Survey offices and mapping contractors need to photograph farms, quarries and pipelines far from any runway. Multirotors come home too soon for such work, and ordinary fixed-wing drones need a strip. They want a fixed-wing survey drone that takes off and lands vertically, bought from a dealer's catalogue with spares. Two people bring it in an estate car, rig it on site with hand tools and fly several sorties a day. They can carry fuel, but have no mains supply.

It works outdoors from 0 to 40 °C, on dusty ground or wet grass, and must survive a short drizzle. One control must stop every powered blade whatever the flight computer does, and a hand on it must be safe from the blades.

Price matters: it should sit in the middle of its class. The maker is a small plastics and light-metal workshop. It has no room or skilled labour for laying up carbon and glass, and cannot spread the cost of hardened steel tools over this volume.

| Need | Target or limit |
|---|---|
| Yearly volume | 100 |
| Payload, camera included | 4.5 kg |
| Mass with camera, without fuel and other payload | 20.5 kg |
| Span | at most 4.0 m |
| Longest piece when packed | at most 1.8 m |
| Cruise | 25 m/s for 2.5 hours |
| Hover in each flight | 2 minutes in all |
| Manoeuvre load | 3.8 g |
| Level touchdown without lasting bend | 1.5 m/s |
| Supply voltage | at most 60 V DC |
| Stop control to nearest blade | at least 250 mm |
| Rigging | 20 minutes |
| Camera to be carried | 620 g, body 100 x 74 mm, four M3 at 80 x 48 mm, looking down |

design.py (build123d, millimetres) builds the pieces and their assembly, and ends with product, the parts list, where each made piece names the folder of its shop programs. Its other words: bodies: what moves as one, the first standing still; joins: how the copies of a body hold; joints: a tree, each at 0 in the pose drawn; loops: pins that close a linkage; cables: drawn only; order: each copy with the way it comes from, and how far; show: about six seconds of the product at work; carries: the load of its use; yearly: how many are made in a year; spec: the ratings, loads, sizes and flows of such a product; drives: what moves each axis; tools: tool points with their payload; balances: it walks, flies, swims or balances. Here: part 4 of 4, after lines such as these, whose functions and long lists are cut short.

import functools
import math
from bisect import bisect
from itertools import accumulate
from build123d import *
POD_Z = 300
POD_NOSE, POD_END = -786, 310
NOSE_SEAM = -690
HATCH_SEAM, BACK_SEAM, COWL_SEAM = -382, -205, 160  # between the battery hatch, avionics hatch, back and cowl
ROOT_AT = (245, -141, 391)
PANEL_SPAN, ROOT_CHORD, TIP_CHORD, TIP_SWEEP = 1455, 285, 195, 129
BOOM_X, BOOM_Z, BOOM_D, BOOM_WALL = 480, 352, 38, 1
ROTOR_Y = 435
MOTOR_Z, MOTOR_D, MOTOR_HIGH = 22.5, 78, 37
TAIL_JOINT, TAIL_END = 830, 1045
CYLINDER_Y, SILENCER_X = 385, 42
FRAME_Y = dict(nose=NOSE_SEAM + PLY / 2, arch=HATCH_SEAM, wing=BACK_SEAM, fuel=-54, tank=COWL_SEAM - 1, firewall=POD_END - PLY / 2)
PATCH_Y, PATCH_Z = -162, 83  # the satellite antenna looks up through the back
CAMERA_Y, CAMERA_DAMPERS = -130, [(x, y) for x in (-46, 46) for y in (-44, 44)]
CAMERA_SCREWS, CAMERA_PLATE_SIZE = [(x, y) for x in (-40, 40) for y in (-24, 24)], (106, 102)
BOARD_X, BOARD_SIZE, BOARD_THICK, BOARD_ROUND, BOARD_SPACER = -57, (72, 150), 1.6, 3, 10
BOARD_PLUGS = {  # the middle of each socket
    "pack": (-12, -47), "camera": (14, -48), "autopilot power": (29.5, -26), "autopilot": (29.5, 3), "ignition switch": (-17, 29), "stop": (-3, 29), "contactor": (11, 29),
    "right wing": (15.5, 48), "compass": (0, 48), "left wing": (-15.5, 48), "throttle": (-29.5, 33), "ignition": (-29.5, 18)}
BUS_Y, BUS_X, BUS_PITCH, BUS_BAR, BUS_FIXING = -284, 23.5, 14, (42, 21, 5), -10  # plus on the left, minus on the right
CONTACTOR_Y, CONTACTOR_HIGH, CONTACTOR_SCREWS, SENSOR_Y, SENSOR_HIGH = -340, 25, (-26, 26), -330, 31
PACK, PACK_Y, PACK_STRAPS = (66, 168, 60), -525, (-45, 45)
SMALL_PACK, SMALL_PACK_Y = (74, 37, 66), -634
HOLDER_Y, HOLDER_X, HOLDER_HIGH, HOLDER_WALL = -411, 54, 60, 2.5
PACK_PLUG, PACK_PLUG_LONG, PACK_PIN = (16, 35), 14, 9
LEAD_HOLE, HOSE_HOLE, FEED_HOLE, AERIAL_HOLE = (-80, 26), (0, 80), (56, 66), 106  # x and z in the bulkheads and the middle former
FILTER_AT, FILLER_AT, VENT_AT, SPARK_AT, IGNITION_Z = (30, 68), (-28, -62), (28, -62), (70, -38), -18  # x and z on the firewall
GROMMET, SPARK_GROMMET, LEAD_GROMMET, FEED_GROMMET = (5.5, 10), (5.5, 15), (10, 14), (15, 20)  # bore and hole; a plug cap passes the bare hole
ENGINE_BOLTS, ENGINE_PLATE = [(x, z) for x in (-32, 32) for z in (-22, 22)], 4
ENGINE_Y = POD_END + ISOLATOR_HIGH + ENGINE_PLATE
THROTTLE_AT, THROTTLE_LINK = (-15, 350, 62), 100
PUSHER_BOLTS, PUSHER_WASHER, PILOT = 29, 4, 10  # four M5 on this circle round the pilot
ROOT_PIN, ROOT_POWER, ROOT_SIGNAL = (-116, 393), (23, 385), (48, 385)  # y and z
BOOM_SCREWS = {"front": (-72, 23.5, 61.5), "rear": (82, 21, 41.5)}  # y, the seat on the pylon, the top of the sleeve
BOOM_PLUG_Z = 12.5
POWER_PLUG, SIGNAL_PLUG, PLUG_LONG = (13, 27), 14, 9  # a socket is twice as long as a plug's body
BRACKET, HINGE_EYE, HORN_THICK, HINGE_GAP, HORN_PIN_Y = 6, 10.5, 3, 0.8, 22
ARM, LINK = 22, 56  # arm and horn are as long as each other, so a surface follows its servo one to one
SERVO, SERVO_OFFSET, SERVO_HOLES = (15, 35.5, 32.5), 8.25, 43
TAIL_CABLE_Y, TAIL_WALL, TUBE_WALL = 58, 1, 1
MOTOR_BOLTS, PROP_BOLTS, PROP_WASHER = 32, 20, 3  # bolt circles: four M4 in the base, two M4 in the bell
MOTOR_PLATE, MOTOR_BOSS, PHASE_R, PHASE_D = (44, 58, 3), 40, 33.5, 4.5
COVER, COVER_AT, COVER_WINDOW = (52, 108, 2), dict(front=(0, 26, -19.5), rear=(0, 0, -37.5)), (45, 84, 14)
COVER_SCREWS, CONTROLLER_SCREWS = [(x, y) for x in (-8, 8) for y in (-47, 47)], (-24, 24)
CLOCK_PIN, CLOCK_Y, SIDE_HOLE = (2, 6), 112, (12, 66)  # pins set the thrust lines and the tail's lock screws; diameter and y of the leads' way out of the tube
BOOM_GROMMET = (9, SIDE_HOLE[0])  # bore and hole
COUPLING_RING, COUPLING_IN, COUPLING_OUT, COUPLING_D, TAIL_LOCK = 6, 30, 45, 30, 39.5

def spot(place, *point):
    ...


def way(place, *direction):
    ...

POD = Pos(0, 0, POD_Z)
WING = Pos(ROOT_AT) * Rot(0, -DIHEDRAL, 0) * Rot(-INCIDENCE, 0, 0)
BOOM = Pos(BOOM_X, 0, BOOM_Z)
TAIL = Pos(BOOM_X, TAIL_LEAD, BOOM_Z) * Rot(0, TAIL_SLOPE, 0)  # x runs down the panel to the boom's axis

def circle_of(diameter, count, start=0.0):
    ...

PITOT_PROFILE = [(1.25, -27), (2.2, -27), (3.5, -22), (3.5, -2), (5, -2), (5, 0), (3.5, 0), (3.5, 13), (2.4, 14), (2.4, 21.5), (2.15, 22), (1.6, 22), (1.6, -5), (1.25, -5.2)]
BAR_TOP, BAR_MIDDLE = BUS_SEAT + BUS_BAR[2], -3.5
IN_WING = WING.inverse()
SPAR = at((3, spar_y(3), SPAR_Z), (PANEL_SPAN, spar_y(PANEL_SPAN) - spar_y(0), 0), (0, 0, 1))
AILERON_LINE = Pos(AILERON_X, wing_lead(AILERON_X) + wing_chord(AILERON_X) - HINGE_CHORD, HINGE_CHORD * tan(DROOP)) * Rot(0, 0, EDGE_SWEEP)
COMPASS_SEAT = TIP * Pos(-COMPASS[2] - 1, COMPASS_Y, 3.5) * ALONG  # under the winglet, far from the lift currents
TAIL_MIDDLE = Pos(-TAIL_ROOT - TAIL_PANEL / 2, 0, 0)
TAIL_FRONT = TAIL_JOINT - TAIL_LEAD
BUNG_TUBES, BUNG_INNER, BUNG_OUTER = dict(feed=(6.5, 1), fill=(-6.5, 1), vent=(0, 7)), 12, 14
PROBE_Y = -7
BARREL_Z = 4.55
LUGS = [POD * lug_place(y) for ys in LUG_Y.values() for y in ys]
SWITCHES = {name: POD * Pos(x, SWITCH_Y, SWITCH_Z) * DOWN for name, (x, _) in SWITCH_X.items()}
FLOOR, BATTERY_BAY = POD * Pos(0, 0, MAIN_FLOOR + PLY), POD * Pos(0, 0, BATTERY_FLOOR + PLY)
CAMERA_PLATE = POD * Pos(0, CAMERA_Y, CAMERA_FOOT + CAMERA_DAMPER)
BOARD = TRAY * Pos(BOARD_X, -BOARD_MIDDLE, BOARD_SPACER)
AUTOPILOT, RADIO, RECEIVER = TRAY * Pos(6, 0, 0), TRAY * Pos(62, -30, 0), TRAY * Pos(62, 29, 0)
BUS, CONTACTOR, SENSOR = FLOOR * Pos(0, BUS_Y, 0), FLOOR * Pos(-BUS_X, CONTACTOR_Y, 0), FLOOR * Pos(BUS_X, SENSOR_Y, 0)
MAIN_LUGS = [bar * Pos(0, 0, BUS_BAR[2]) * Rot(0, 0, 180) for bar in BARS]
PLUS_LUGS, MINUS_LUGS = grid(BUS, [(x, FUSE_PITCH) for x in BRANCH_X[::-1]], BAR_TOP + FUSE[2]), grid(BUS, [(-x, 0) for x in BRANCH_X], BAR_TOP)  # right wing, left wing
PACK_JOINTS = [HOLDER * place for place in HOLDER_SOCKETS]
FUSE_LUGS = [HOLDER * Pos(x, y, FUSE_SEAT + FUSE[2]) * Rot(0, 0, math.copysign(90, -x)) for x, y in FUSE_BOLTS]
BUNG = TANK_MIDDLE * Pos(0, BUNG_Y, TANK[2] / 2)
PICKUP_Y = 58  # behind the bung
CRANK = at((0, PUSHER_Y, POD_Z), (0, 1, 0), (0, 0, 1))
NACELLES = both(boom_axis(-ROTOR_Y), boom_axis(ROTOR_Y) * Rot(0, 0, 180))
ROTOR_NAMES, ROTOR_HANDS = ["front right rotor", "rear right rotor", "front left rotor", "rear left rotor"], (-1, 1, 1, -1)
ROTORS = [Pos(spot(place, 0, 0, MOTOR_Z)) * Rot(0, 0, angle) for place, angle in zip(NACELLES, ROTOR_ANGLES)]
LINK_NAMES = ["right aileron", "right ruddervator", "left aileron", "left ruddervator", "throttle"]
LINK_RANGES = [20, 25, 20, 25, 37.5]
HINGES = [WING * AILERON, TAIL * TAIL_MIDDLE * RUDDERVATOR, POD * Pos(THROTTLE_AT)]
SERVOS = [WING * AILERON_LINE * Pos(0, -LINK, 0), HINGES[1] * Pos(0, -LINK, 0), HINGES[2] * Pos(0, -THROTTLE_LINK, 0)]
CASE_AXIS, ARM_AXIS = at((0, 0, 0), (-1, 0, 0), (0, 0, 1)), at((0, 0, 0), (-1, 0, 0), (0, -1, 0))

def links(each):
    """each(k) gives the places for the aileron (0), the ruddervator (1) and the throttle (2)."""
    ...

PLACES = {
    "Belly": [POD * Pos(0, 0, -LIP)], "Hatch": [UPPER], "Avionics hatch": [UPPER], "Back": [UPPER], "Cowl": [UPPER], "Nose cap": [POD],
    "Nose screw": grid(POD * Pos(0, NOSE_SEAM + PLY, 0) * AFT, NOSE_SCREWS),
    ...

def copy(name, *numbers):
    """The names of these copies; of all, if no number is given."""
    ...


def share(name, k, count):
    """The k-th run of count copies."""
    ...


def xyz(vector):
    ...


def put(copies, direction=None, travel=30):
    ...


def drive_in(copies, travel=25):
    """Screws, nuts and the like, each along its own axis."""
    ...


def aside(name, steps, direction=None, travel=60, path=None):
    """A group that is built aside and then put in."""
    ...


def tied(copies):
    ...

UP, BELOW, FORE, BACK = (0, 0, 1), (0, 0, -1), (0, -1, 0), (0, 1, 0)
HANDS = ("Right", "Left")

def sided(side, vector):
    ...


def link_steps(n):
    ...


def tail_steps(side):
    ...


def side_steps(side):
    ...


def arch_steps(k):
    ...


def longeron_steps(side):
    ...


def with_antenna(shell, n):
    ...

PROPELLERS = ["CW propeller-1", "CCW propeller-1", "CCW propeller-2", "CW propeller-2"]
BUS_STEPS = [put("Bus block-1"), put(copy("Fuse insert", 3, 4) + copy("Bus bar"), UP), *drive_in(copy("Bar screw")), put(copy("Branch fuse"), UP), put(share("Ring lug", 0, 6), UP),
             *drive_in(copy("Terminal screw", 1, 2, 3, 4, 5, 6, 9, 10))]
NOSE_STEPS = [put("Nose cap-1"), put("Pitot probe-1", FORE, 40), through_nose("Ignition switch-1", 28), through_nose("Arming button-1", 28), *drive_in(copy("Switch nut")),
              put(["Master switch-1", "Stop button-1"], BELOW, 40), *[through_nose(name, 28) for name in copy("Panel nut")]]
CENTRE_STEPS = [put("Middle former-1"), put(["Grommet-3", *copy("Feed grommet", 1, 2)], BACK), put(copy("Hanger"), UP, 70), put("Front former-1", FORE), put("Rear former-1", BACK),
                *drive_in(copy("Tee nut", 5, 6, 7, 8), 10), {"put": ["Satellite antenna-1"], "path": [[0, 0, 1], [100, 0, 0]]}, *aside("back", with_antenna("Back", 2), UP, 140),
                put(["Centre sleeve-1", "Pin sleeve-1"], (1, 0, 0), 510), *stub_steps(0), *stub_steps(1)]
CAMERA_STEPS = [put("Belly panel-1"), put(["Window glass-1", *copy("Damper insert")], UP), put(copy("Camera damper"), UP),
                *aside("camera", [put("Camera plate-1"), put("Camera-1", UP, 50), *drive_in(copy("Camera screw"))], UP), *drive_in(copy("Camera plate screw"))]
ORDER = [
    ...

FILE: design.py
    *aside("firewall", [put("Firewall-1"), put(copy("Grommet", 1, 2), BACK), put(copy("Isolator") + ["Fuel filter-1", "Filler valve-1"], BACK), *drive_in(copy("Isolator washer")),
                        *drive_in(copy("Isolator nut") + copy("Bulkhead nut")), put("Ignition module-1", FORE), put(copy("Spark grommet"), BACK)], BACK),
    put("Battery floor-1", FORE),
    *aside("nose", [put("Nose frame-1"), put("Airspeed sensor-1", FORE), *aside("nose cap", NOSE_STEPS, FORE), *drive_in(copy("Nose screw"))], FORE),
    *longeron_steps(0), *longeron_steps(1), *aside("belly", [put("Belly-1"), *drive_in(copy("Static port"))], BELOW, 130), *arch_steps(0), *arch_steps(1),
    put(copy("Air scoop"), BACK), *drive_in(copy("Scoop screw")),
    *aside("tank", [put("Tank-1"), {"put": ["Fuel pickup-1"], "path": [[0, 10.3 - PICKUP_Y, 0], [0, 0, 140]]}, put("Tank bung-1", UP, 130)], UP, 200), *tied(copy("Tank strap")),
    *aside("centre section", CENTRE_STEPS, UP, 140), *drive_in(copy("Centre washer")), *drive_in(copy("Centre screw")), put("Joiner-1", (1, 0, 0), 810),
    *aside("bus", BUS_STEPS, UP, 200), *drive_in(copy("Bus block screw")), put(["Bus cover-1", "Contactor-1", "Current sensor-1"], UP, 200), *drive_in(copy("Bus cover screw") + copy("Contactor screw")),
    *aside("engine", [put(["Engine-1", "Crankshaft-1", "Throttle lever-1"]), put("Engine plate-1", FORE), *drive_in(copy("Engine screw"))], BACK),
    *drive_in(copy("Isolator screw"), 110), *link_steps(4), put("Air filter-1", UP), put(copy("Exhaust gasket"), UP), put(copy("Silencer"), UP),
    *drive_in(copy("Wedge washer")), *drive_in(copy("Silencer screw"), 20),
    *aside("belly panel", CAMERA_STEPS, BELOW, 110), *drive_in(copy("Panel screw"), 40),
    *aside("avionics", [put("Avionics tray-1"), put(copy("Board spacer"), UP), *drive_in(copy("Spacer screw")), put("Power board-1", UP), *drive_in(copy("Board screw")),
                        put(["Autopilot-1", "Telemetry radio-1", "Satellite receiver-1"], UP)], UP, 130), *drive_in(copy("Tray screw")),
    *aside("plug holder", [put("Plug holder-1"), put(copy("Pack socket") + copy("Fuse insert", 1, 2), UP, 70), put("Lift fuse-1", UP, 70), put(copy("Ring lug", 7, 8), UP, 70),
                           *drive_in(copy("Terminal screw", 7, 8), 70)], UP, 170),
    *side_steps(0), *side_steps(1),
    *aside("tail", [put("Tail apex-1"), *tail_steps(0), *tail_steps(1)], BACK, 70), *drive_in(copy("Tail screw")),
    put(copy("Lift pack") + ["Avionics pack-1"], UP, 170), *tied(copy("Pack strap") + ["Small strap-1"]), put(copy("Pack plug"), UP, 100),
    put("Cowl-1", UP, 130), *aside("avionics hatch", with_antenna("Avionics hatch", 1), UP, 140), put("Hatch-1", UP, 130), *drive_in(copy("Hatch washer")), *drive_in(copy("Hatch screw")),
    put("Pusher propeller-1", BACK), put("Pusher washer-1", BACK), *drive_in(copy("Pusher screw"), 40),
    put(PROPELLERS, UP), put(copy("Prop washer"), UP), *drive_in(copy("Prop screw"))]


def joined(how, name, *others):
    return [[name, other, how] for other in others]


def side_joins(side):
    hand, n = HANDS[side], side + 1
    stub, root, boom, tip, upper, lower, liner, panel = (f"{hand} {name}-1" for name in ("stub", "root rib", "boom rib", "tip rib", "upper skin", "lower skin", "nose liner", "tail panel"))
    cores, spars, pins = [f"{hand} inner core-1", f"{hand} outer core-1"], [f"Tail front spar-{n}", f"Tail rear spar-{n}"], share("Clocking pin", side, 3)
    bonds = {
        f"Longeron-{n}": ["Belly-1", *FRAME_COPIES, *share("Hatch lug", side, len(LUGS))],
        f"Hanger-{n}": [*FORMER_COPIES, "Centre sleeve-1", "Pin sleeve-1", "Satellite antenna-1"], stub: ["Back-1", "Centre sleeve-1", "Pin sleeve-1"],
        f"Spar-{n}": [root, boom, tip, *cores], f"Wing socket-{n}": [root, boom, f"Socket plug-{n}"], f"Socket plug-{n}": [f"Joiner buffer-{n}"],
        root: [f"Root pin-{n}", f"Power plug-{2 * side + 1}", f"Signal plug-{3 * side + 1}"], tip: [f"Compass-{n}"],
        boom: [f"Front sleeve-{n}", f"Rear sleeve-{n}", f"Power socket-{2 * side + 2}", f"Signal socket-{3 * side + 2}"],
        upper: [lower, root, boom, tip, liner, *cores, f"Rear spar-{n}"], lower: [root, boom, tip, liner, *cores, f"Rear spar-{n}", f"{hand} servo bay-1"],
        f"Rear spar-{n}": share("Hinge bracket", 2 * side, 2) + share("Hinge eye", side, 2), f"{hand} winglet-1": share("Winglet pin", side, 2),
        f"Boom tube-{n}": [f"{hand} pylon-1", f"Front pod-{n}", f"Rear pod-{n}", f"Tail coupling-{n}", *share("Boom spacer", side, 2)],
        **{post_: [spacer] for post_, spacer in zip(share("Boom post", side, 2), share("Boom spacer", side, 2))},
        f"Front pod-{n}": [f"Motor plate-{n}", pins[0]], f"Rear pod-{n}": [pins[1]], f"Tail coupling-{n}": [f"Signal socket-{3 * side + 3}", pins[2]],
        f"Tail root-{n}": [*spars, f"Tail bush-{n}"], panel: [*spars, *share("Hinge bracket", 2 * side + 1, 2)], "Tail apex-1": spars}
    for k, name in enumerate(("Aileron", "Ruddervator")):
        halves = share(f"{name} half", side, 2)
        bonds |= {f"{name} tube-{n}": halves, f"Horn-{2 * side + k + 1}": halves, f"Horn pin-{2 * side + k + 1}": halves}
    inserts = [*zip(share("Lock insert", side, 6), (stub, root, tip, f"{hand} winglet-1", stub, root)), *[(name, f"Rear pod-{n}") for name in share("Plate insert", side, 4)]]
    return [*[join for name, others in bonds.items() for join in joined("glue", name, *others)],
            *[[insert, host, "press"] for insert, host in inserts]]  # knurled and set with heat


FRAME_COPIES = ["Nose frame-1", "Arch frame-1", "Wing frame-1", "Fuel bulkhead-1", "Tank frame-1", "Firewall-1"]
FORMER_COPIES = ["Front former-1", "Middle former-1", "Rear former-1"]
JOINS = [
    *joined("glue", "Belly-1", *FRAME_COPIES, *copy("Static port")), *joined("glue", "Back-1", *FORMER_COPIES), *joined("glue", "Main floor-1", *FRAME_COPIES[1:5], *copy("Tee nut", 1, 2, 3, 4)),
    *joined("glue", "Front former-1", *copy("Tee nut", 5, 6)), *joined("glue", "Rear former-1", *copy("Tee nut", 7, 8)),
    *[[a, b, "glue"] for a, b in zip(copy("Hinge bush"), copy("Hinge bracket") + copy("Hinge eye"))],
    *joined("glue", "Floor doubler-1", "Main floor-1", "Arch frame-1", "Wing frame-1"),
    *joined("glue", "Rear floor-1", "Tank frame-1", "Firewall-1"), *joined("glue", "Servo shelf-1", "Tank frame-1", "Firewall-1"),
    *joined("glue", "Battery floor-1", "Nose frame-1", "Arch frame-1", "Plug holder-1"), *joined("glue", "Plug holder-1", *copy("Pack socket")),
    *joined("glue", "Avionics tray-1", "Autopilot-1", "Telemetry radio-1", "Satellite receiver-1"),  # double-sided foam tape
    ["Ignition module-1", "Firewall-1", "glue"], ["Airspeed sensor-1", "Nose frame-1", "glue"], ["Current sensor-1", "Main floor-1", "glue"],  # double-sided foam tape
    ["Pitot probe-1", "Nose cap-1", "glue"], ["Window glass-1", "Belly panel-1", "glue"],
    *joined("glue", "Front arch-1", *copy("Foot", 1, 2)), *joined("glue", "Rear arch-1", *copy("Foot", 3, 4)),
    *[[a, b, "press"] for a, b in zip(copy("Clinch nut"), copy("Hatch lug"))],
    *[[a, b, "press"] for kind in ("Pack", "Power", "Signal") for a, b in zip(copy(f"{kind} plug"), copy(f"{kind} socket"))],  # held by their sprung contacts, and pulled by hand
    # Inserts are knurled and set with heat
    *joined("press", "Plug holder-1", *copy("Fuse insert", 1, 2)), *joined("press", "Bus block-1", *copy("Fuse insert", 3, 4)), *joined("press", "Belly panel-1", *copy("Damper insert")),
    ["Tank bung-1", "Tank-1", "press"],  # its own screw swells its rubber in and behind the wall
    ["Air filter-1", "Engine-1", "clamp"], ["Fuel pickup-1", "Tank-1", "rests"],
    # The straps close by hook and loop
    *[join for name in copy("Tank strap") for join in joined("tie", name, "Tank-1", "Main floor-1")],
    *[join for k, name in enumerate(copy("Pack strap")) for join in joined("tie", name, f"Lift pack-{k // 2 + 1}", "Battery floor-1")], *joined("tie", "Small strap-1", "Avionics pack-1", "Battery floor-1"),
    *side_joins(0), *side_joins(1)]

BODIES, JOINTS, LOOPS, DRIVES = {"airframe": ["Main floor-1"]}, [], [], []


def hinge(name, place, on="airframe", **more):
    return {"name": name, "type": "hinge", "on": on, "moves": name, "at": xyz(place.position), "axis": xyz(way(place, 0, 0, 1)), **more}


for k, name in enumerate(ROTOR_NAMES):
    BODIES[name] = [f"Lift rotor-{k + 1}", PROPELLERS[k], f"Prop washer-{k + 1}", *share("Prop screw", k, 2)]
    JOINTS.append(hinge(name, ROTORS[k]))
    DRIVES.append({"joint": name, "by": [f"Lift stator-{k + 1}", f"Lift rotor-{k + 1}"], "rated": 2.3, "peak": 2.9, "speed": 8000 * 6})  # 55 and 70 A
BODIES["pusher"] = ["Crankshaft-1", "Pusher propeller-1", "Pusher washer-1", *copy("Pusher screw")]
JOINTS.append(hinge("pusher", CRANK))
DRIVES.append({"joint": "pusher", "by": ["Engine-1", "Crankshaft-1"], "rated": 3.2, "peak": 3.5, "speed": 8000 * 6})  # started by hand on the ground
for k, (name, reach) in enumerate(zip(LINK_NAMES, LINK_RANGES)):
    n, kind = k + 1, ("Aileron", "Ruddervator")[k % 2]
    (ball, far_ball), (screw, far_screw) = share("Link ball", k, 2), share("Link screw", k, 2)
    moved = ["Throttle lever-1"] if k == 4 else [*share(f"{kind} half", k // 2, 2), f"{kind} tube-{k // 2 + 1}", f"Horn-{n}", f"Horn pin-{n}"]
    BODIES |= {name: [*moved, far_ball, far_screw], f"{name} servo": [f"Servo arm-{n}", ball, screw],
               f"{name} rod": ["Throttle rod-1" if k == 4 else f"Pushrod-{n}", *share("Link eye", k, 2), *share("Rod nut", k, 2)]}
    eye, far_eye = PLACES["Link eye"][2 * k:2 * k + 2]
    JOINTS += [hinge(name, links(lambda i: [HINGES[i] * ARM_AXIS])[k], range=[-reach, reach]), hinge(f"{name} servo", PLACES["Servo arm"][k]), hinge(f"{name} rod", eye, f"{name} servo")]
    LOOPS.append({"between": [f"{name} rod", name], "at": xyz(far_eye.position), "axis": xyz(way(far_eye, 0, 0, 1))})
    DRIVES.append({"joint": name, "by": [f"Servo case-{n}", f"Servo arm-{n}"], "rated": 1.5, "peak": 2.4, "speed": 400})


# Rails
#   Lift, 44.4 V, 150 A in hover at the heaviest weight and 275 A for seconds: two 6S 10 Ah 30C packs in series through their plugs and a 175 A slow fuse, 6 AWG through the contactor
#     and the current sensor to the bus bars, a 100 A fuse and 8 AWG to each wing, 10 AWG to each 80 A controller, three phases of 12 AWG to each motor. Plus and minus run together.
#   Avionics, 14.4 V, 1.9 A in cruise and 12 A with all servos stalled: the 4S 7 Ah pack (3.7 hours) through the master switch to the power board, fused at 15 A.
#   Servo, 7.4 V: a fused 5 A converter for each of the four surfaces' servos (3.2 A at stall). Each compass is fed with its aileron.
#   Engine, 7.4 V, 5 A: the throttle servo, and the ignition (0.6 A) through the stop button, its own switch and a transistor in its plus that opens without the autopilot's signal.
#   Logic, 5 V, 3 A: from the power board to the autopilot, which feeds the radio, the satellite receiver and the sensors.
# Stop: one contact of the button drops the contactor and the other the spark, whatever the autopilot does. The arming button only enables the pulses.
# Signals: each wing loom carries the pulses for aileron, ruddervator and two controllers, and the compass's CAN pair. The autopilot also reads
#   the lift packs' voltage and current, the engine's speed and head temperature, and the fuel level.
def run(d, finish, *stops, frame=Location()):
    """A cable through stops (point, direction) given in this frame."""
    return {"d": d, "finish": finish, "through": [["airframe", xyz(spot(frame, *point)), xyz(way(frame, *direction).normalized())] for point, direction in stops]}


def ribbon(cable):
    """A servo lead as its three cores: minus, plus and pulse."""
    return [{"d": 1.3, "finish": finish, "through": [[body, [x, y, round(z + lift, 5)], direction] for body, (x, y, z), direction in cable["through"]]}
            for finish, lift in ((BLACK, -1.3), (RED, 0), ("orange rubber", 1.3))]


def on_left(cable):
    return {**cable, "through": [[body, xyz(sided(1, point)), xyz(sided(1, direction))] for body, point, direction in cable["through"]]}


def stop(place, point, direction):
    return tuple(spot(place, *point)), tuple(way(place, *direction))


def socket(name, sense=1):
    return stop(BOARD, (*BOARD_PLUGS[name], BOARD_THICK), (0, 0, sense))


def port(x, y):
    return stop(AUTOPILOT, (x, y, 12), UP)


def jumper(d, start, end, high=22):
    """A short lead that arches from one upright socket into another."""
    (a, _), (b, _) = start, end
    top = max(a[2], b[2]) + high
    return run(d, GREY, start, (((a[0] + b[0]) / 2, (a[1] + b[1]) / 2, top), (b[0] - a[0], b[1] - a[1], 0)), (b, BELOW))


RED, BLACK, GREY, HOSE = "red rubber", "black rubber", "grey plastic", "yellow rubber"
RIGHT, LEFT = (1, 0, 0), (-1, 0, 0)
PACK_TOP, PLUG_Z = BATTERY_BAY.position.Z + PACK[2], PACK_JOINTS[0].position.Z
PINS = (ROOT_POWER[0] - 6, ROOT_POWER[0] + 6)


def barrel(lug, sense=1):
    """Out of a ring lug (1), or into it (-1)."""
    return stop(lug, (0, 19, BARREL_Z), (0, sense, 0))


def to_root(side, lane, y):
    """Through the middle former, under the joiner and out through the stub, with slack that lets the socket come out."""
    s, x, z, root_z = -1 if side else 1, FEED_HOLE[0] + lane[0], POD_Z + FEED_HOLE[1] + lane[1], ROOT_POWER[1]
    return [((s * x, FRAME_Y["fuel"] - 12, z), BACK), ((s * x, y - 32, z), BACK), ((s * 88, y, root_z), (s, 0, 0)), ((s * 143, y, root_z), (s, 0, 0)),
            ((s * 185, y + 26, root_z - 1), (s, 0, 0)), ((s * (ROOT_AT[0] - 2 * PLUG_LONG), y, root_z), (s, 0, 0))]


def feed(side, plus, *rise):
    """From the bus, up in front of the camera and over it."""
    lug = (PLUS_LUGS if plus else MINUS_LUGS)[side]
    (x, _, z), _ = barrel(lug)
    return run(6.5, RED if plus else BLACK, barrel(lug), ((x, BUS_Y + 56, z), BACK), *rise, *to_root(side, (1.9, 3.3 if plus else -3.3), PINS[not plus]))


def loom(side, *across):
    return run(6, GREY, socket(("right wing", "left wing")[side]), *across, *to_root(side, (-3.7, 0), ROOT_SIGNAL[0]))


def wing_lead_way(behind):
    """From the root plug through the boom rib and along the core's rear channel to the servo."""
    rib, servo = spot(IN_WING * BOOM, 0, 56 + behind, 36), spot(AILERON_LINE, 0, 20 + behind - LINK, 3)
    along, out = tuple(servo - rib), (1, 0, 0)
    marks = [(rib + Vector(-150, 0, 0), out), (rib, out), (rib + (servo - rib) * 0.1, along), (servo, along)]
    return [((ROOT_AT[0] + PLUG_LONG, ROOT_SIGNAL[0] + 3, ROOT_SIGNAL[1]), RIGHT), *[stop(WING, tuple(point), ahead) for point, ahead in marks]]


def boom_lead(d, finish, start_y, x, z, sense, *end):
    """From a plug in the tube past its post, and on to the far end of a speed controller, so that the cover comes down with it."""
    post_y, ahead = BOOM_SCREWS["rear" if sense > 0 else "front"][0], (0, sense, 0)
    return run(d, finish, ((x / 5, start_y, BOOM_PLUG_Z - PLUG_LONG), BELOW), ((x * 0.75, start_y + sense * 16, z - 5), ahead), ((x, post_y - sense * 11, z), ahead), ((x, post_y + sense * 11, z), ahead),
               ((x / 4, sense * 200, z), ahead), ((x / 4, sense * 310, z), ahead), *end, frame=BOOM)


def in_front_pod(x, z):
    y = COVER_AT["front"][1] - ROTOR_Y
    return ((x, y + 40, z), FORE), ((x, y - 34, z), FORE), ((x, y - 43, z / 2 - 4), BELOW), ((x, y - 32, -8), BACK)


def in_rear_pod(side, z, x):
    y = ROTOR_Y - SIDE_HOLE[1]
    return (((side * 18, y - 0.5, z), (side, 0.3, 0)), ((side * 25, y + 22, z - 6), (0, 1, -0.4)), ((side * 24, ROTOR_Y + 26, z - 19), BACK),
            ((side * (x + 6), ROTOR_Y + 41, z - 25), (-side, 0, -0.6)), ((side * x, ROTOR_Y + 32, z - 28), FORE))


def past_tank(start, x, z, *end):
    """From the tray through the fuel bulkhead's grommet, in the lane x, z."""
    (x0, y0, z0), _ = start
    lane_x, lane_z = LEAD_HOLE[0] + x, POD_Z + LEAD_HOLE[1] + z
    return run(2.5, GREY, start, (((2 * x0 + lane_x + 8) / 3, y0 + 18, lane_z + 21), (lane_x + 8 - x0, 40, 0)), ((lane_x + 8, BACK_SEAM, lane_z + 12), (-0.1, 1, -0.15)), ((lane_x, FRAME_Y["fuel"] - 30, lane_z), BACK), *end)


def to_rear_bay(start, x, z, *end):
    return past_tank(start, x, z, ((LEAD_HOLE[0] + x, FRAME_Y["tank"] + 8, POD_Z + LEAD_HOLE[1] + z), BACK), *end)


def from_chin(name, high, x, z, *end):
    """From a switch's tags, this high over its panel, over the packs in the lane x, z."""
    x0, y0, z0 = spot(SWITCHES[name], 0, 0, -high)
    return run(2.5, GREY, ((x0, y0, z0), UP), ((x0, NOSE_SEAM + 3, 299), BACK), (((x0 + x) / 2, -668, z - 20), (x - x0, 10, 60)), ((x, SMALL_PACK_Y, z), BACK), ((x, HATCH_SEAM - 20, z), BACK), *end)


def to_camera(start, x, *over):
    """Over the camera to its back, with slack that lets the belly panel come down."""
    top = CAMERA_PLATE.position.Z + 30
    return run(3, GREY, start, *over, ((x, CAMERA_Y, top + 40), BACK), ((x, CAMERA_Y + 58, top + 20), BELOW), ((x, CAMERA_Y + 37, top), FORE))


def pack_lead(finish, x, side, pin):
    """From a pack's top over to the front (-1) or rear (1) pin of its plug."""
    start, end = Vector(side * x, PACK_Y + PACK[1] / 2 - 8, PACK_TOP), Vector(side * HOLDER_X, HOLDER_Y + pin * PACK_PIN, PLUG_Z + PACK_PLUG_LONG)
    middle, across = (start + end) / 2, end - start
    return run(6.5, finish, (tuple(start), UP), ((middle.X, middle.Y, end.Z + 24), (across.X, across.Y, 0)), (tuple(end), BELOW))


def under_socket(side, pin):
    return (side * HOLDER_X, HOLDER_Y + pin * PACK_PIN, PLUG_Z - 2 * PACK_PLUG_LONG), BELOW


def barb(name, z=BUNG_OUTER):
    return stop(BUNG, (*BUNG_TUBES[name], z), (0, 0, math.copysign(1, z)))


def hose(name, x, z, *end):
    """From the bung through the tank frame's grommet, in the lane x, z."""
    (x0, y0, _), _ = barb(name)
    lane_z = POD_Z + HOSE_HOLE[1] + z
    return run(5, HOSE, barb(name), ((x0, y0 + 20, lane_z + 6), BACK), ((x, FRAME_Y["tank"] - 16, lane_z), BACK), ((x, FRAME_Y["tank"] + 8, lane_z), BACK), *end)


BOOM_SOCKET_Z = BOOM_Z + BOOM_PLUG_Z + 2 * PLUG_LONG
TAIL_PLUG_Y = TAIL_FRONT + COUPLING_OUT + PLUG_LONG
PACK_SOCKET = socket("pack", -1)[0]
RIGHT_CABLES = [
    *[run(d, finish, ((ROOT_AT[0] + PLUG_LONG, y, ROOT_POWER[1]), RIGHT), ((BOOM_X - 18, y, BOOM_SOCKET_Z + high), RIGHT), ((BOOM_X, y, BOOM_SOCKET_Z), BELOW))
      for d, finish, y, high in ((6.5, RED, PINS[0], 13.5), (6.5, BLACK, PINS[1], 13), (5, GREY, ROOT_SIGNAL[0] - 2, 10))],
    *ribbon(run(3, GREY, *wing_lead_way(-1.5), stop(SERVOS[0], (44, 18, 3), RIGHT), stop(SERVOS[0], (62, 4, 3), FORE), stop(SERVOS[0], (4.5 + SERVO[2], -SERVO_OFFSET, 3), LEFT))),
    run(3, GREY, *wing_lead_way(1.7), stop(SERVOS[0], (58, 22, 2), RIGHT), stop(SERVOS[0], (108, -10, 2), RIGHT), stop(WING * COMPASS_SEAT, (0, 0, 0), UP)),
    boom_lead(5, RED, PINS[0], 12.5, -2, -1, *in_front_pod(12, 4)), boom_lead(5, BLACK, PINS[1], -12.5, -2, -1, *in_front_pod(-12, 4)), boom_lead(2.5, GREY, ROOT_SIGNAL[0], 11, -8.5, -1, *in_front_pod(7, 1)),
    boom_lead(5, RED, PINS[0], 12.5, -1, 1, *in_rear_pod(1, 1.5, 12)), boom_lead(5, BLACK, PINS[1], -12.5, -1, 1, *in_rear_pod(-1, 1.5, 12)), boom_lead(2.5, GREY, ROOT_SIGNAL[0], 11, -7.5, 1, *in_rear_pod(1, -2.5, 6)),
    *ribbon(run(3, GREY, ((-2, ROOT_SIGNAL[0], BOOM_PLUG_Z - PLUG_LONG), BELOW), ((-11, ROOT_SIGNAL[0] + 20, 5), BACK), ((-11, BOOM_SCREWS["rear"][0] + 11, 6), BACK), ((0, 340, 9), BACK),
                ((0, 540, 5), BACK), ((0, TAIL_JOINT + COUPLING_OUT - 2 * PLUG_LONG, 0), BACK), frame=BOOM)),
    *ribbon(run(3, GREY, ((0, TAIL_PLUG_Y, 0), BACK), ((9, 85, 0), BACK), ((0, 104, 0), LEFT), ((-9, 85, 0), FORE), ((-24, TAIL_CABLE_Y + 2, 0), LEFT),  # a loop lets the plug come out of the root
                *[stop(TAIL_MIDDLE, (x, TAIL_CABLE_Y + slack, 0), LEFT) for x, slack in ((180, 0), (150, 24), (121, 0), (90, -28), (59, 0), (4.5 + SERVO[2], 0))], frame=TAIL)),
    # The phases are folded like the supply leads
    *[run(PHASE_D, BLACK, ((x, COVER_AT["front"][1] + 32, -8), BACK), ((x, COVER_AT["front"][1] + 41, 0), UP), ((x, COVER_AT["front"][1] + 32, 8), FORE), ((x, 12 - PHASE_R, 9), FORE), ((x, -PHASE_R, MOTOR_Z), UP),
          frame=NACELLES[0]) for x in (-PHASE_D, 0, PHASE_D)],
    *[run(PHASE_D, BLACK, ((6 - v, 32, -27), BACK), ((17, 42 + v, -22), (1, 0, 0.4)), ((33 + v / 2, 28, -14 - v), FORE), ((PHASE_R, -v, MOTOR_Z), UP), frame=NACELLES[1]) for v in (-PHASE_D, 0, PHASE_D)],
    run(5, BLACK, ((30, POD_END - 24, IGNITION_Z), RIGHT), ((56, POD_END - 26, -28), (1, 0.3, -0.6)), ((SPARK_AT[0], POD_END - 8, SPARK_AT[1]), BACK), ((SPARK_AT[0] + 3, 345, SPARK_AT[1]), (0.2, 1, 0)),
        ((87, CYLINDER_Y, -7), UP), frame=POD),
    run(5, "clear", stop(PLACES["Static port"][0], (0, 0, -12), BELOW), ((40, -668, 280), (-1, -0.8, 0)), ((24, NOSE_SEAM + 2, 286), (-0.2, -1, 0.6)), ((23, NOSE_SEAM - 6, 308), UP),
        stop(PLACES["Airspeed sensor"][0], (10, 0, 5), LEFT))]
CABLES = [
    *RIGHT_CABLES, *map(on_left, RIGHT_CABLES),
    pack_lead(RED, 22, 1, -1), pack_lead(BLACK, 10, 1, 1), pack_lead(BLACK, 22, -1, -1), pack_lead(RED, 10, -1, 1),
    *[run(8, RED, under_socket(s, -1), barrel(lug, -1)) for s, lug in zip((1, -1), FUSE_LUGS)],
    run(8, RED, under_socket(-1, 1), ((-50, HATCH_SEAM, 275), (0.4, 1, 0)), ((-33, -360, 277), (0.6, 1, -0.2)), stop(CONTACTOR, (0, -4, CONTACTOR_HIGH), BELOW)),
    run(8, RED, stop(CONTACTOR, (0, 22, BAR_TOP + BARREL_Z), BACK), barrel(MAIN_LUGS[0], -1)),
    run(8, BLACK, under_socket(1, 1), ((48, HATCH_SEAM, 272), (-0.5, 1, -0.6)), stop(SENSOR, (0, -12, BAR_TOP + BARREL_Z), BACK), barrel(MAIN_LUGS[1], -1)),
    run(1.6, RED, stop(SENSOR, (-14, 4, 27), LEFT), stop(SENSOR, (-32, 17, 27), LEFT), stop(MAIN_LUGS[0], (0, 19, 8.5), FORE)),  # the sensor reads the voltage at the two main lugs
    run(1.6, BLACK, stop(SENSOR, (0, 8, 27), BACK), stop(MAIN_LUGS[1], (0, 19, 8.5), FORE)),
    feed(0, True, ((12, -207, 280), (0.7, 0.3, 1)), ((54, -160, 350), (0.3, 1, 0.7))), feed(0, False, ((46, -198, 280), (0.2, 0.4, 1)), ((59, -152, 344), (0, 1, 0.6))),
    feed(1, True, ((-44, -204, 282), (-0.2, 0.3, 1)), ((-56, -160, 350), (0, 1, 0.7))), feed(1, False, ((-12, -191, 270), (-0.7, 0.3, 1)), ((-54, -150, 342), (-0.3, 1, 0.7))),
    loom(0, ((-26, -243, 360), (1, 0.9, 0)), ((30, -205, 354), (0.8, 1, 0)), ((46, -150, 362), (0.1, 1, 0.1))), loom(1, ((-66, -243, 358), (0.4, 1, 0)), ((-50, -205, 354), (0.1, 1, 0)), ((-47, -150, 362), BACK)),
    run(3.5, RED, ((-4, SMALL_PACK_Y - SMALL_PACK[1] / 2, 296), FORE), ((-10, NOSE_SEAM, 302), FORE), stop(SWITCHES["Master switch"], (-3, 0, -27), UP)),
    run(3.5, RED, stop(SWITCHES["Master switch"], (3, 0, -27), BELOW), ((-16, NOSE_SEAM + 3, 302), BACK), ((-50, -655, 306), (-1, 1, 0.2)), ((-75, -604, 313), BACK), ((-78, -520, 318), BACK),
        ((-76, -400, 342), (0, 1, 0.3)), ((-72, -372, 347), BACK), ((PACK_SOCKET[0] - 2.5, *PACK_SOCKET[1:]), BELOW)),
    run(3.5, BLACK, ((-SMALL_PACK[0] / 2, SMALL_PACK_Y, 318), LEFT), ((-73, -604, 318), BACK), ((-75, -520, 322), BACK), ((-72, -400, 345), (0, 1, 0.3)), ((-67, -372, 349), BACK),
        ((PACK_SOCKET[0] + 2.5, *PACK_SOCKET[1:]), BELOW)),
    jumper(3, socket("autopilot power"), port(-12, -29), 13), run(4, GREY, socket("autopilot"), stop(AUTOPILOT, (-30, -4, 36), BACK), stop(AUTOPILOT, (-22, 26, 33), (1, 0.8, -0.3)), (port(-12, 29)[0], BELOW)), jumper(2.5, socket("compass"), port(-12, 39), 30),
    jumper(3, port(12, -29), stop(RADIO, (-12, 0, 14), UP), 16), jumper(3, port(12, 29), stop(RECEIVER, (-12, 0, 12), UP), 16),
    to_camera(socket("camera"), -8, ((-40, -340, 364), (0.2, 1, 0.3)), ((-22, -250, 376), (0.2, 1, 0)), ((-12, -205, 340), (0, 1, -0.8))), to_camera(port(12, 39), 8, ((16, -236, 344), BACK)),
    from_chin("Ignition switch", 18, -3, 350, ((-66, -305, 354), (-0.5, 1, 0)), socket("ignition switch", -1)), from_chin("Stop button", 27, -2, 346, ((-54, -303, 348), (-0.4, 1, 0)), socket("stop", -1)),
    from_chin("Arming button", 18, 3, 347, ((-4, -348, 348), BACK), (port(-12, -39)[0], BELOW)),
    run(2.5, GREY, socket("contactor"), ((-44, -300, 342), FORE), ((-30, -350, 341), (0.5, -1, 0)), ((-12, -362, 320), BELOW), stop(CONTACTOR, (14, -12, CONTACTOR_HIGH), BELOW)),
    run(2.5, GREY, port(12, -39), ((20, -346, 343), FORE), ((22, -360, 320), BELOW), stop(SENSOR, (0, 0, SENSOR_HIGH), BELOW)),
    run(2.5, GREY, ((0, NOSE_SEAM - 6, 313), BELOW), ((0, NOSE_SEAM + 4, 303), BACK), ((0, -668, 325), UP), ((2, SMALL_PACK_Y, 342), BACK), ((4, -400, 342), BACK), ((6, -348, 346), BACK), (port(0, -39)[0], BELOW)),
    run(2.5, BLACK, stop(RADIO, (8, -14, 14), UP), ((56, -305, 376), (-0.4, 1, 0.3)), ((0, -262, 386), LEFT), ((-42, -305, 388), FORE), ((-16, -328, 390), (1, 0.3, 0)),
        stop(PLACES["Antenna"][0], (0, 0, -8), UP)),  # a loop lets the hatch be lifted
    run(2.5, BLACK, stop(RADIO, (8, 14, 14), UP), ((50, -270, 372), (-0.5, 1, 0.4)), ((2, BACK_SEAM - 6, 392), BACK), ((2, BACK_SEAM + 6, 392), BACK), ((0, PATCH_Y - 20, 402), (0, 1, 0.3)),
        ((0, FRAME_Y["fuel"], POD_Z + AERIAL_HOLE), BACK), stop(PLACES["Antenna"][1], (0, -3, -6.6), BACK)),
    run(2.5, BLACK, stop(RECEIVER, (8, 12, 12), UP), ((40, -240, 368), (-1, 0.4, 0.5)), ((0, BACK_SEAM - 6, 384), BACK), ((0, BACK_SEAM + 10, 384), BACK), stop(PLACES["Satellite antenna"][0], (0, -20, 5), BACK)),
    *ribbon(to_rear_bay(socket("throttle"), -3.2, 0, ((-30, 192, 364), (1, 0.3, 0)), stop(SERVOS[2], (32, -SERVO[1] / 2 - SERVO_OFFSET, 3), BACK))),
    to_rear_bay(socket("ignition"), 0.3, 2.7, ((-40, 220, 310), (0.6, 1, -0.6)), stop(PLACES["Ignition module"][0], (-15, 8, 22), BELOW)),
    to_rear_bay(port(0, 39), 0.3, -2.7, ((-36, 220, 300), (0.6, 1, -0.6)), stop(PLACES["Ignition module"][0], (-5, 0, 22), BELOW)),  # engine speed and head temperature
    past_tank(port(0, 29), 3, 0, ((-77.5, 40, 327), BACK), ((-62, 72, 356), (1, 0.2, 0.5)), ((-30, 68, 358.5), (1, -0.4, 0)), ((-10, 56, 370), RIGHT), stop(BUNG, (0, PROBE_Y, 8), BELOW)),
    run(3, BLACK, ((-1, 288, IGNITION_Z - 20), BELOW), ((-1, POD_END - 4, VENT_AT[1]), BACK), ((-1, 328, VENT_AT[1]), BACK), ((0, 356, -27), UP), frame=POD),  # the Hall sensor's lead
    run(2, BLACK, ((4, 288, IGNITION_Z - 20), BELOW), ((1.6, POD_END - 4, VENT_AT[1]), BACK), ((3, 328, VENT_AT[1]), BACK), ((70, CYLINDER_Y, -25), UP), frame=POD),  # the head's thermocouple
    # Hoses: airspeed, pickup, feed, filter to carburettor, filler, vent. Those for petrol are FKM, stretched over their barbs and wired on.
    run(6, "clear", stop(PLACES["Pitot probe"][0], (0, 0, PITOT_PROFILE[10][1]), UP), stop(PLACES["Airspeed sensor"][0], (0, 0, 10), BELOW)),
    run(5, HOSE, barb("feed", -BUNG_INNER), stop(BUNG, (6, 6, -85), BELOW), stop(PLACES["Fuel pickup"][0], (0, 0, 22), BELOW)),
    hose("feed", 3.5, 2, ((22, 235, 380), (0.3, 1, -0.1)), stop(PLACES["Fuel filter"][0], (0, 0, -22), UP)),
    run(5, HOSE, stop(PLACES["Fuel filter"][0], (0, 0, 18), UP), ((22, THROTTLE_AT[1] + 4, POD_Z + FILTER_AT[1]), BACK)),
    hose("fill", -3.5, 2, ((-30, 212, 380), (-1, 1, -0.3)), ((-52, 232, 335), BELOW), ((-46, 246, 265), (0.3, 0.3, -1)), stop(PLACES["Filler valve"][0], (0, 0, -22), UP)),
    hose("vent", 0, -3.5, ((34, 192, 372), (1, 0.6, -0.3)), ((58, 215, 335), BELOW), ((50, 244, 265), (-0.3, 0.3, -1)),
         ((VENT_AT[0], 288, POD_Z + VENT_AT[1]), BACK), ((VENT_AT[0], POD_END + 15, POD_Z + VENT_AT[1]), BACK))]


def made(material, finish, *names, **more):
    return {name: {"folder": name.lower().replace(" ", "_"), "material": material, "finish": finish, **more} for name in names}


def standard(size, *names, finish="stainless steel"):
    return {name: {"bought": size, "finish": finish} for name in names}


def unit(what, finish, grams, **more):
    return {"bought": what, "finish": finish, "grams": grams, **more}


def tapped(d, start, end, male=False):
    return {"male": male, "d": d, "pitch": {3: 0.5, 4: 0.7, 5: 0.8, 6: 1, 10: 1.5, 16: 1}[d], "from": xyz(start), "to": xyz(end)}


def handed(*names):
    return [f"{hand} {name}" for name in names for hand in HANDS]


WHITE, ANODISED, DARK = "white paint", "aluminium", "black paint"
LIFT_MOTOR, ENGINE_NAME = "brushless outrunner motor 78 x 37, 24 slots 28 poles, 230 rpm/V, 44 V 3000 W", "petrol engine, two-stroke flat twin 40 cm3 3 kW with carburettor and head thermocouple"
SERVO_NAME, BALL_LINK = "digital servo 35.5 x 15, 7.4 V, 2.4 N m, steel gears 300:1, with 22 mm arm", "ball link M3"
LEVER_THREAD = [tapped(3, (0, -ARM, HORN_THICK / 2), (0, -ARM, -HORN_THICK / 2))]
SWITCH_THREAD = [{**tapped(6, (0, 0, 5), (0, 0, -3), True), "pitch": 0.75}]
BUSH_THREAD = [tapped(16, (0, 0, 0), (0, 0, -10), True)]
# Paint is two-part polyurethane, inside and out. The belly, which lies under the tank, is of PET because petrol crazes polycarbonate.
PIECES = {
    **made("PET", WHITE, "Belly"), **made("PC", WHITE, "Hatch", "Avionics hatch", "Back", "Cowl", *handed("upper skin", "lower skin")),
    **made("PC", "clear", *handed("nose liner"), "Bus cover"), **made("foam", "#e6e2d3 plastic", *handed("inner core", "outer core")),  # rigid closed-cell foam
    **made("PA12", WHITE, "Nose cap", "Belly panel", "Air scoop", "Foot", *handed("stub", "winglet", "pylon", "tail panel"), "Front pod", "Rear pod", "Tail root", "Tail apex",
           "Aileron half", "Ruddervator half", "Hinge bracket", "Hinge eye", "Servo lid"),
    **made("PA12", "white plastic", *handed("root rib", "boom rib", "tip rib", "servo bay"), "Plug holder", "Bus block", "Boom spacer"),
    **made("plywood", "birch", "Nose frame", "Arch frame", "Wing frame", "Fuel bulkhead", "Tank frame", "Front former", "Middle former", "Rear former", "Longeron", "Hanger",
           "Main floor", "Rear floor", "Battery floor", "Servo shelf", "Avionics tray", "Rear spar"),
    **made("plywood", DARK, "Firewall"), **made("HDPE", "white plastic", "Tank"), **made("copper", "tin", "Bus bar"),
    **made("FR4", "green", "Power board"), **made("aluminium 5052-H32", ANODISED, "Hatch lug", "Pod cover", "Backing plate", "Camera plate"),
    **made("aluminium 7075-T6", WHITE, "Front arch"), **made("aluminium 7075-T6", "#55575a paint", "Rear arch"),
    **made("aluminium 7075-T6", ANODISED, "Spar", "Boom post", "Front sleeve", "Rear sleeve"), **made("aluminium 6061-T6", WHITE, "Boom tube", "Horn"),
    **made("aluminium 6061-T6", ANODISED, "Pitot probe", "Leg block", "Engine plate", "Pusher washer", "Centre sleeve", "Pin sleeve", "Wing socket", "Socket plug", "Motor plate", "Rear motor plate",
           "Aileron tube", "Ruddervator tube", "Tail front spar", "Tail rear spar", "Tail bush"),
    **made("aluminium 6061-T6", "black anodised aluminium", "Lock strap", "Prop washer", "Tail coupling"),

    **made("plywood", "birch", "Floor doubler"), **made("aluminium 6061-T6", ANODISED, "Front leg block"),
    **standard("ISO7380 M3x6", "Camera plate screw", "Board screw", "Controller screw"), **standard("ISO7380 M3x8", "Hatch screw", "Camera screw", "Tray screw", "Spacer screw"),
    **standard("ISO4762 M3x10", "Link screw"), **standard("ISO7380 M4x8", "Lock screw", "Plate screw", finish="blackened steel"), **standard("ISO7380 M4x12", "Tail screw"),
    **standard("ISO4762 M4x16", "Silencer screw"), **standard("ISO7380 M4x10", "Rear motor screw"), **standard("ISO4762 M4x14", "Motor screw"), **standard("ISO7380 M4x20", "Prop screw", finish="blackened steel"),
    **standard("ISO4762 M5x8", "Terminal screw"), **standard("ISO4762 M5x10", "Isolator screw"), **standard("ISO4762 M5x12", "Engine screw"), **standard("ISO4762 M5x16", "Centre screw"),
    **standard("ISO4762 M5x25", "Block screw", "Rear block screw"), **standard("ISO7380 M5x16", "Arch screw", "Panel screw"), **standard("ISO4762 M5x35", "Pusher screw"),
    **standard("ISO7380 M6x40", "Front boom screw"), **standard("ISO7380 M6x20", "Rear boom screw"),
    **standard("TAPPING 2.2x6.5", "Servo screw", "Lid screw", "Lug screw"), **standard("TAPPING 2.9x9.5", "Cover screw", "Bus cover screw", "Contactor screw"),
    **standard("TAPPING 2.9x13", "Nose screw", "Scoop screw", "Bar screw", "Bus block screw"), **standard("ISO10511 M3", "Damper nut"), **standard("ISO7040 M5", "Isolator nut"), **standard("ISO7089 M5", "Isolator washer", "Centre washer"),
    **standard("ISO4035 M3", "Rod nut"), **standard("ISO4035 M6", "Antenna nut"), **standard("ISO4035 M10", "Bulkhead nut"), **standard("CLINCH M3", "Clinch nut"), **standard("INSERT M4x6", "Lock insert", "Plate insert", finish="brass"),
    **standard("INSERT M5x7", "Fuse insert", finish="brass"), **standard("INSERT M3x6", "Damper insert", finish="brass"),
    **standard("ISO2338 8x35", "Root pin"), **standard("ISO2338 6x28", "Winglet pin"), **standard("ISO2338 3x12", "Horn pin"), **standard("ISO2338 2x6", "Clocking pin"),
    **standard(f"ROD M3x{LINK - 16}", "Pushrod"), **standard(f"ROD M3x{THROTTLE_LINK - 16}", "Throttle rod"),
    **standard("ISO4035 M6x0.75", "Switch nut"), "Ignition switch": unit("toggle switch 30 V 3 A with M6 bush", "nickel", 5, threads=SWITCH_THREAD),
    "Arming button": unit("push button switch 30 V 1 A with M6 bush", "red plastic", 4, threads=SWITCH_THREAD),
    "Master switch": unit("latching push switch 24 V 15 A with M16 bush", "nickel", 16, threads=BUSH_THREAD),
    "Stop button": unit("latching mushroom stop switch, two break contacts 30 V 3 A, with M16 bush", "red plastic", 18, threads=BUSH_THREAD),
    "Panel nut": unit("panel nut M16 x 1", "nickel", 2.5, threads=[tapped(16, (0, 0, 0), (0, 0, 3))]),
    "Tee nut": unit("tee nut M5 x 5.5", "zinc steel", 2, threads=[tapped(5, (0, 0, 1.2), (0, 0, -5.5))]),
    "Hinge bush": unit("polymer plain bearing 6 x 7 x 6", "grey plastic", 0.1), "Static port": unit("flush static port for 3 mm hose", ANODISED, 0.6),
    "Exhaust gasket": unit("exhaust gasket for a 40 cm3 twin, 1 mm", "grey paint", 2), "Wedge washer": unit("wedge-locking washer pair M4", "stainless steel", 0.4),
    "Joiner": unit("roll-wrapped carbon tube 25 x 20, ground to 24.9, ends chamfered", "black plastic", 272),
    "Joiner buffer": unit("self-adhesive foam washer 8 x 24 x 4", BLACK, 0.3, material="foam"),
    "Lift stator": unit(LIFT_MOTOR, "dark grey paint", 305, threads=[tapped(4, (x, y, 0), (x, y, 9)) for x, y in circle_of(MOTOR_BOLTS, 4, 45)]),
    "Lift rotor": unit(LIFT_MOTOR, ANODISED, 155, threads=[tapped(4, (x, y, MOTOR_HIGH), (x, y, MOTOR_HIGH - 9)) for x, y in circle_of(PROP_BOLTS, 2, 90)]),
    "CW propeller": unit("carbon propeller 20 x 6.5, clockwise", "#3a3a3c plastic", 55), "CCW propeller": unit("carbon propeller 20 x 6.5, anticlockwise", "#3a3a3c plastic", 55),
    "Speed controller": unit("brushless speed controller 12S 80 A with plug-in leads", DARK, 85, threads=[tapped(3, (0, y, 0), (0, y, 6)) for y in CONTROLLER_SCREWS]),
    "Engine": unit(ENGINE_NAME, "#6d6f72 paint", 1020, threads=[*[tapped(5, (x, 0, z), (x, 9, z)) for x, z in ENGINE_BOLTS],
                   *[tapped(4, (x, y, 28), (x, y, 18)) for x in (-SILENCER_X, SILENCER_X) for y in (CYLINDER_Y - ENGINE_Y - 23, CYLINDER_Y - ENGINE_Y + 23)]]),
    "Crankshaft": unit(ENGINE_NAME, "steel", 260, threads=[tapped(5, (x, y, 0), (x, y, -15)) for x, y in circle_of(PUSHER_BOLTS, 4, 45)]),
    "Throttle lever": unit(ENGINE_NAME, "brass", 8, threads=LEVER_THREAD), "Silencer": unit("silencer for a 40 cm3 twin", "#2a2a2c paint", 85),
    "Air filter": unit("air filter with 22 mm clamp neck", "#3c3c3e plastic", 20), "Pusher propeller": unit("pusher propeller 17 x 13", "#d9d8d2 paint", 70),
    "Ignition module": unit("twin spark ignition module 7.4 V 5 W with speed and temperature output", ANODISED, 150),
    "Isolator": unit("rubber engine mount 20 x 15, M5 stud and nut", BLACK, 14, threads=[tapped(5, (0, 0, 0), (0, 0, -15), True), tapped(5, (0, 0, 15), (0, 0, 8))]),
    # With their loads, the tray's mounts bounce at 17 Hz and the camera's at 25 Hz, a quarter or less of the rotors' and the engine's speed
    "Damper": unit("silicone gel mount 10 x 10, 1 N/mm, M3 stud and nut", BLACK, 2, threads=[tapped(3, (0, 0, 0), (0, 0, -11), True), tapped(3, (0, 0, 10), (0, 0, 5))]),
    "Camera damper": unit("silicone gel mount 15 x 15, 4 N/mm, M3 stud and nut", BLACK, 5, threads=[tapped(3, (0, 0, 0), (0, 0, -6), True), tapped(3, (0, 0, 15), (0, 0, 10))]),
    "Servo case": unit(SERVO_NAME, "black plastic", 40), "Servo arm": unit(SERVO_NAME, ANODISED, 5, threads=LEVER_THREAD),
    "Link eye": unit(BALL_LINK, "black plastic", 0.5, threads=[tapped(3, (0, 17, 0), (0, 7, 0))]), "Link ball": unit(BALL_LINK, "brass", 0.6),
    "Lift pack": unit("lithium polymer battery 6S 22.2 V 10 Ah 30C with protection and thermistor", "#23427a plastic", 1380),
    "Avionics pack": unit("lithium-ion battery 4S2P 14.4 V 7 Ah with protection and thermistor", "#23427a plastic", 400),
    "Pack strap": unit("hook-and-loop webbing strap 20 x 330", "black fabric", 6, flexible=True), "Small strap": unit("hook-and-loop webbing strap 20 x 280", "black fabric", 5, flexible=True),
    "Tank strap": unit("hook-and-loop webbing strap 20 x 600", "black fabric", 12, flexible=True),
    "Pack plug": unit("keyed two-pole plug 200 A, 350 A peak", "black plastic", 28), "Pack socket": unit("keyed two-pole socket 200 A, 350 A peak", "black plastic", 28),
    "Lift fuse": unit("MIDI bolt-down fuse 175 A 70 V", "tin", 5), "Branch fuse": unit("MIDI bolt-down fuse 100 A 70 V", "tin", 5),
    "Contactor": unit("solid-state contactor 60 V 200 A, 400 A peak, with soft start, 14 V control and 6 AWG leads", DARK, 110),
    "Power plug": unit("keyed two-pole plug 100 A, 180 A peak", "yellow plastic", 13), "Power socket": unit("keyed two-pole socket 100 A, 180 A peak", "yellow plastic", 13),
    "Signal plug": unit("keyed round plug, 12 pins 5 A", "nickel", 7), "Signal socket": unit("keyed round socket, 12 pins 5 A", "nickel", 7),
    "Ring lug": unit("crimp ring lug M5, 8 to 6 AWG", "tin", 5), "Current sensor": unit("Hall current sensor 300 A 5 V with 60 V voltage input", "black plastic", 25),
    "Autopilot": unit("autopilot 5 V 3 W with three inertial units and CAN", "#d9662a plastic", 75), "Compass": unit("CAN compass 5 to 9 V", "black plastic", 5),
    "Satellite antenna": unit("active L1/L2 satellite patch antenna 3.3 V on a ground plane", "black plastic", 45),
    "Telemetry radio": unit("telemetry radio 900 MHz 5 V 4 W with two antenna ports", ANODISED, 45), "Satellite receiver": unit("RTK satellite receiver 5 V 1 W", DARK, 35),
    "Airspeed sensor": unit("air data sensor 5 V, airspeed and barometer, with one pitot and two static nipples", "black plastic", 6),
    "Antenna": unit("900 MHz stub antenna 12 x 31 with bulkhead thread", "#3a3a3c plastic", 12, threads=[tapped(6, (0, 0, 0), (0, 0, -8), True)]),
    "Hatch washer": unit("EPDM sealing washer 3 x 6 x 1", "grey rubber", 0.05, material="rubber EPDM"), "Antenna seal": unit("EPDM sealing washer 6 x 12 x 1", BLACK, 0.1, material="rubber EPDM"),
    **{name: unit(f"{kind} {bore:g} x {hole} for a 6 mm panel", BLACK, grams, material="rubber NBR") for name, kind, (bore, hole), grams in (
        ("Grommet", "rubber grommet", GROMMET, 0.7), ("Spark grommet", "split rubber grommet", SPARK_GROMMET, 2), ("Lead grommet", "split rubber grommet", LEAD_GROMMET, 1.2),
        ("Feed grommet", "split rubber grommet", FEED_GROMMET, 2))},
    "Boom grommet": unit(f"rubber grommet {BOOM_GROMMET[0]} x {BOOM_GROMMET[1]} for a {BOOM_WALL} mm panel", BLACK, 0.5, material="rubber NBR"),
    "Camera": unit("mapping camera 61 MP with 35 mm lens, 15 V 8 W", "black plastic", 620, threads=[tapped(3, (x, y, 0), (x, y, 7)) for x, y in CAMERA_SCREWS]),
    "Window glass": unit("optical glass disc 64 x 2", "clear", 16, material="glass"),
    "Board spacer": unit("hexagon spacer M3 x 10", "brass", 1.5, threads=[tapped(3, (0, 0, 0), (0, 0, BOARD_SPACER))]),
    "Tank bung": unit("expanding petrol tank bung 25 mm with three brass tubes and a 5 V capacitive level probe", BLACK, 34), "Fuel pickup": unit("weighted felt fuel pickup", "brass", 14),
    "Fuel filter": unit("bulkhead fuel filter M10 for 3 mm hose", ANODISED, 12, threads=[tapped(10, (0, 0, 0), (0, 0, -14), True)]),
    "Filler valve": unit("bulkhead filler valve M10 for 3 mm hose", ANODISED, 10, threads=[tapped(10, (0, 0, 0), (0, 0, -14), True)])}


def spin(turns, pusher=0):
    return {**{name: 360 * turns * hand for name, hand in zip(ROTOR_NAMES, ROTOR_HANDS)}, "pusher": 360 * pusher}


def steer(roll, pitch, throttle):
    return dict(zip(LINK_NAMES, (roll, pitch, roll, -pitch, throttle)))


product = {
    "name": "VTOL fixed-wing survey drone",
    "yearly": 100,
    "pieces": PIECES,
    "bodies": BODIES,
    "joins": JOINS,
    "joints": JOINTS,
    "loops": LOOPS,
    "drives": DRIVES,  # a surface's torque is its servo's, one to one through the link
    "tools": [{"on": "Camera plate-1", "at": xyz(CAMERA_PLATE.position), "payload_kg": 4.5}],  # the whole payload at the camera's station
    "carries": [{"on": ["Camera plate-1"], "newtons": 45}, {"on": ["Tank-1"], "newtons": 21}],  # payload and fuel
    "balances": True,  # it flies
    "cables": CABLES,
    "order": ORDER,
    "show": [{"move": steer(20, 25, 0), "seconds": 0.6}, {"move": steer(-20, -25, -37.5), "seconds": 0.8}, {"move": {**steer(0, 0, -20), **spin(4, 2)}, "seconds": 1.6, "steady": True},
             {"move": {**steer(0, 10, 37.5), **spin(8, 7)}, "seconds": 1.6, "steady": True}, {"move": {**steer(10, 0, 10), **spin(8, 12)}, "seconds": 1.4, "steady": True}],
    "spec": {"size": [3600, None, None], "grams": 20500,
             "volts": 44.4,
             "flows": [{"of": "petrol", "bar": 0.1, "in": xyz(barb("feed", -9)[0]), "out": xyz(barb("feed", 13)[0]), "bore": 2},
                       {"of": "petrol", "bar": 0.1, "in": xyz(spot(PLACES["Fuel filter"][0], 0, 0, -21)), "out": xyz(spot(PLACES["Fuel filter"][0], 0, 0, 17)), "bore": 1.8}],
             "loads": [{"on": f"Lift stator-{n}", "newtons": 103, "way": list(UP)} for n in (1, 2, 3, 4)] + [{"on": "Engine-1", "newtons": 85, "way": list(FORE)}]  # full thrust
             + [{"on": f"Spar-{side + 1}", "newtons": 400, "way": list(UP), "at": xyz(sided(side, spot(WING * SPAR, 0, 0, 0.45 * PANEL_SPAN)))} for side in (0, 1)]},  # a panel's lift at 3.8 g
}
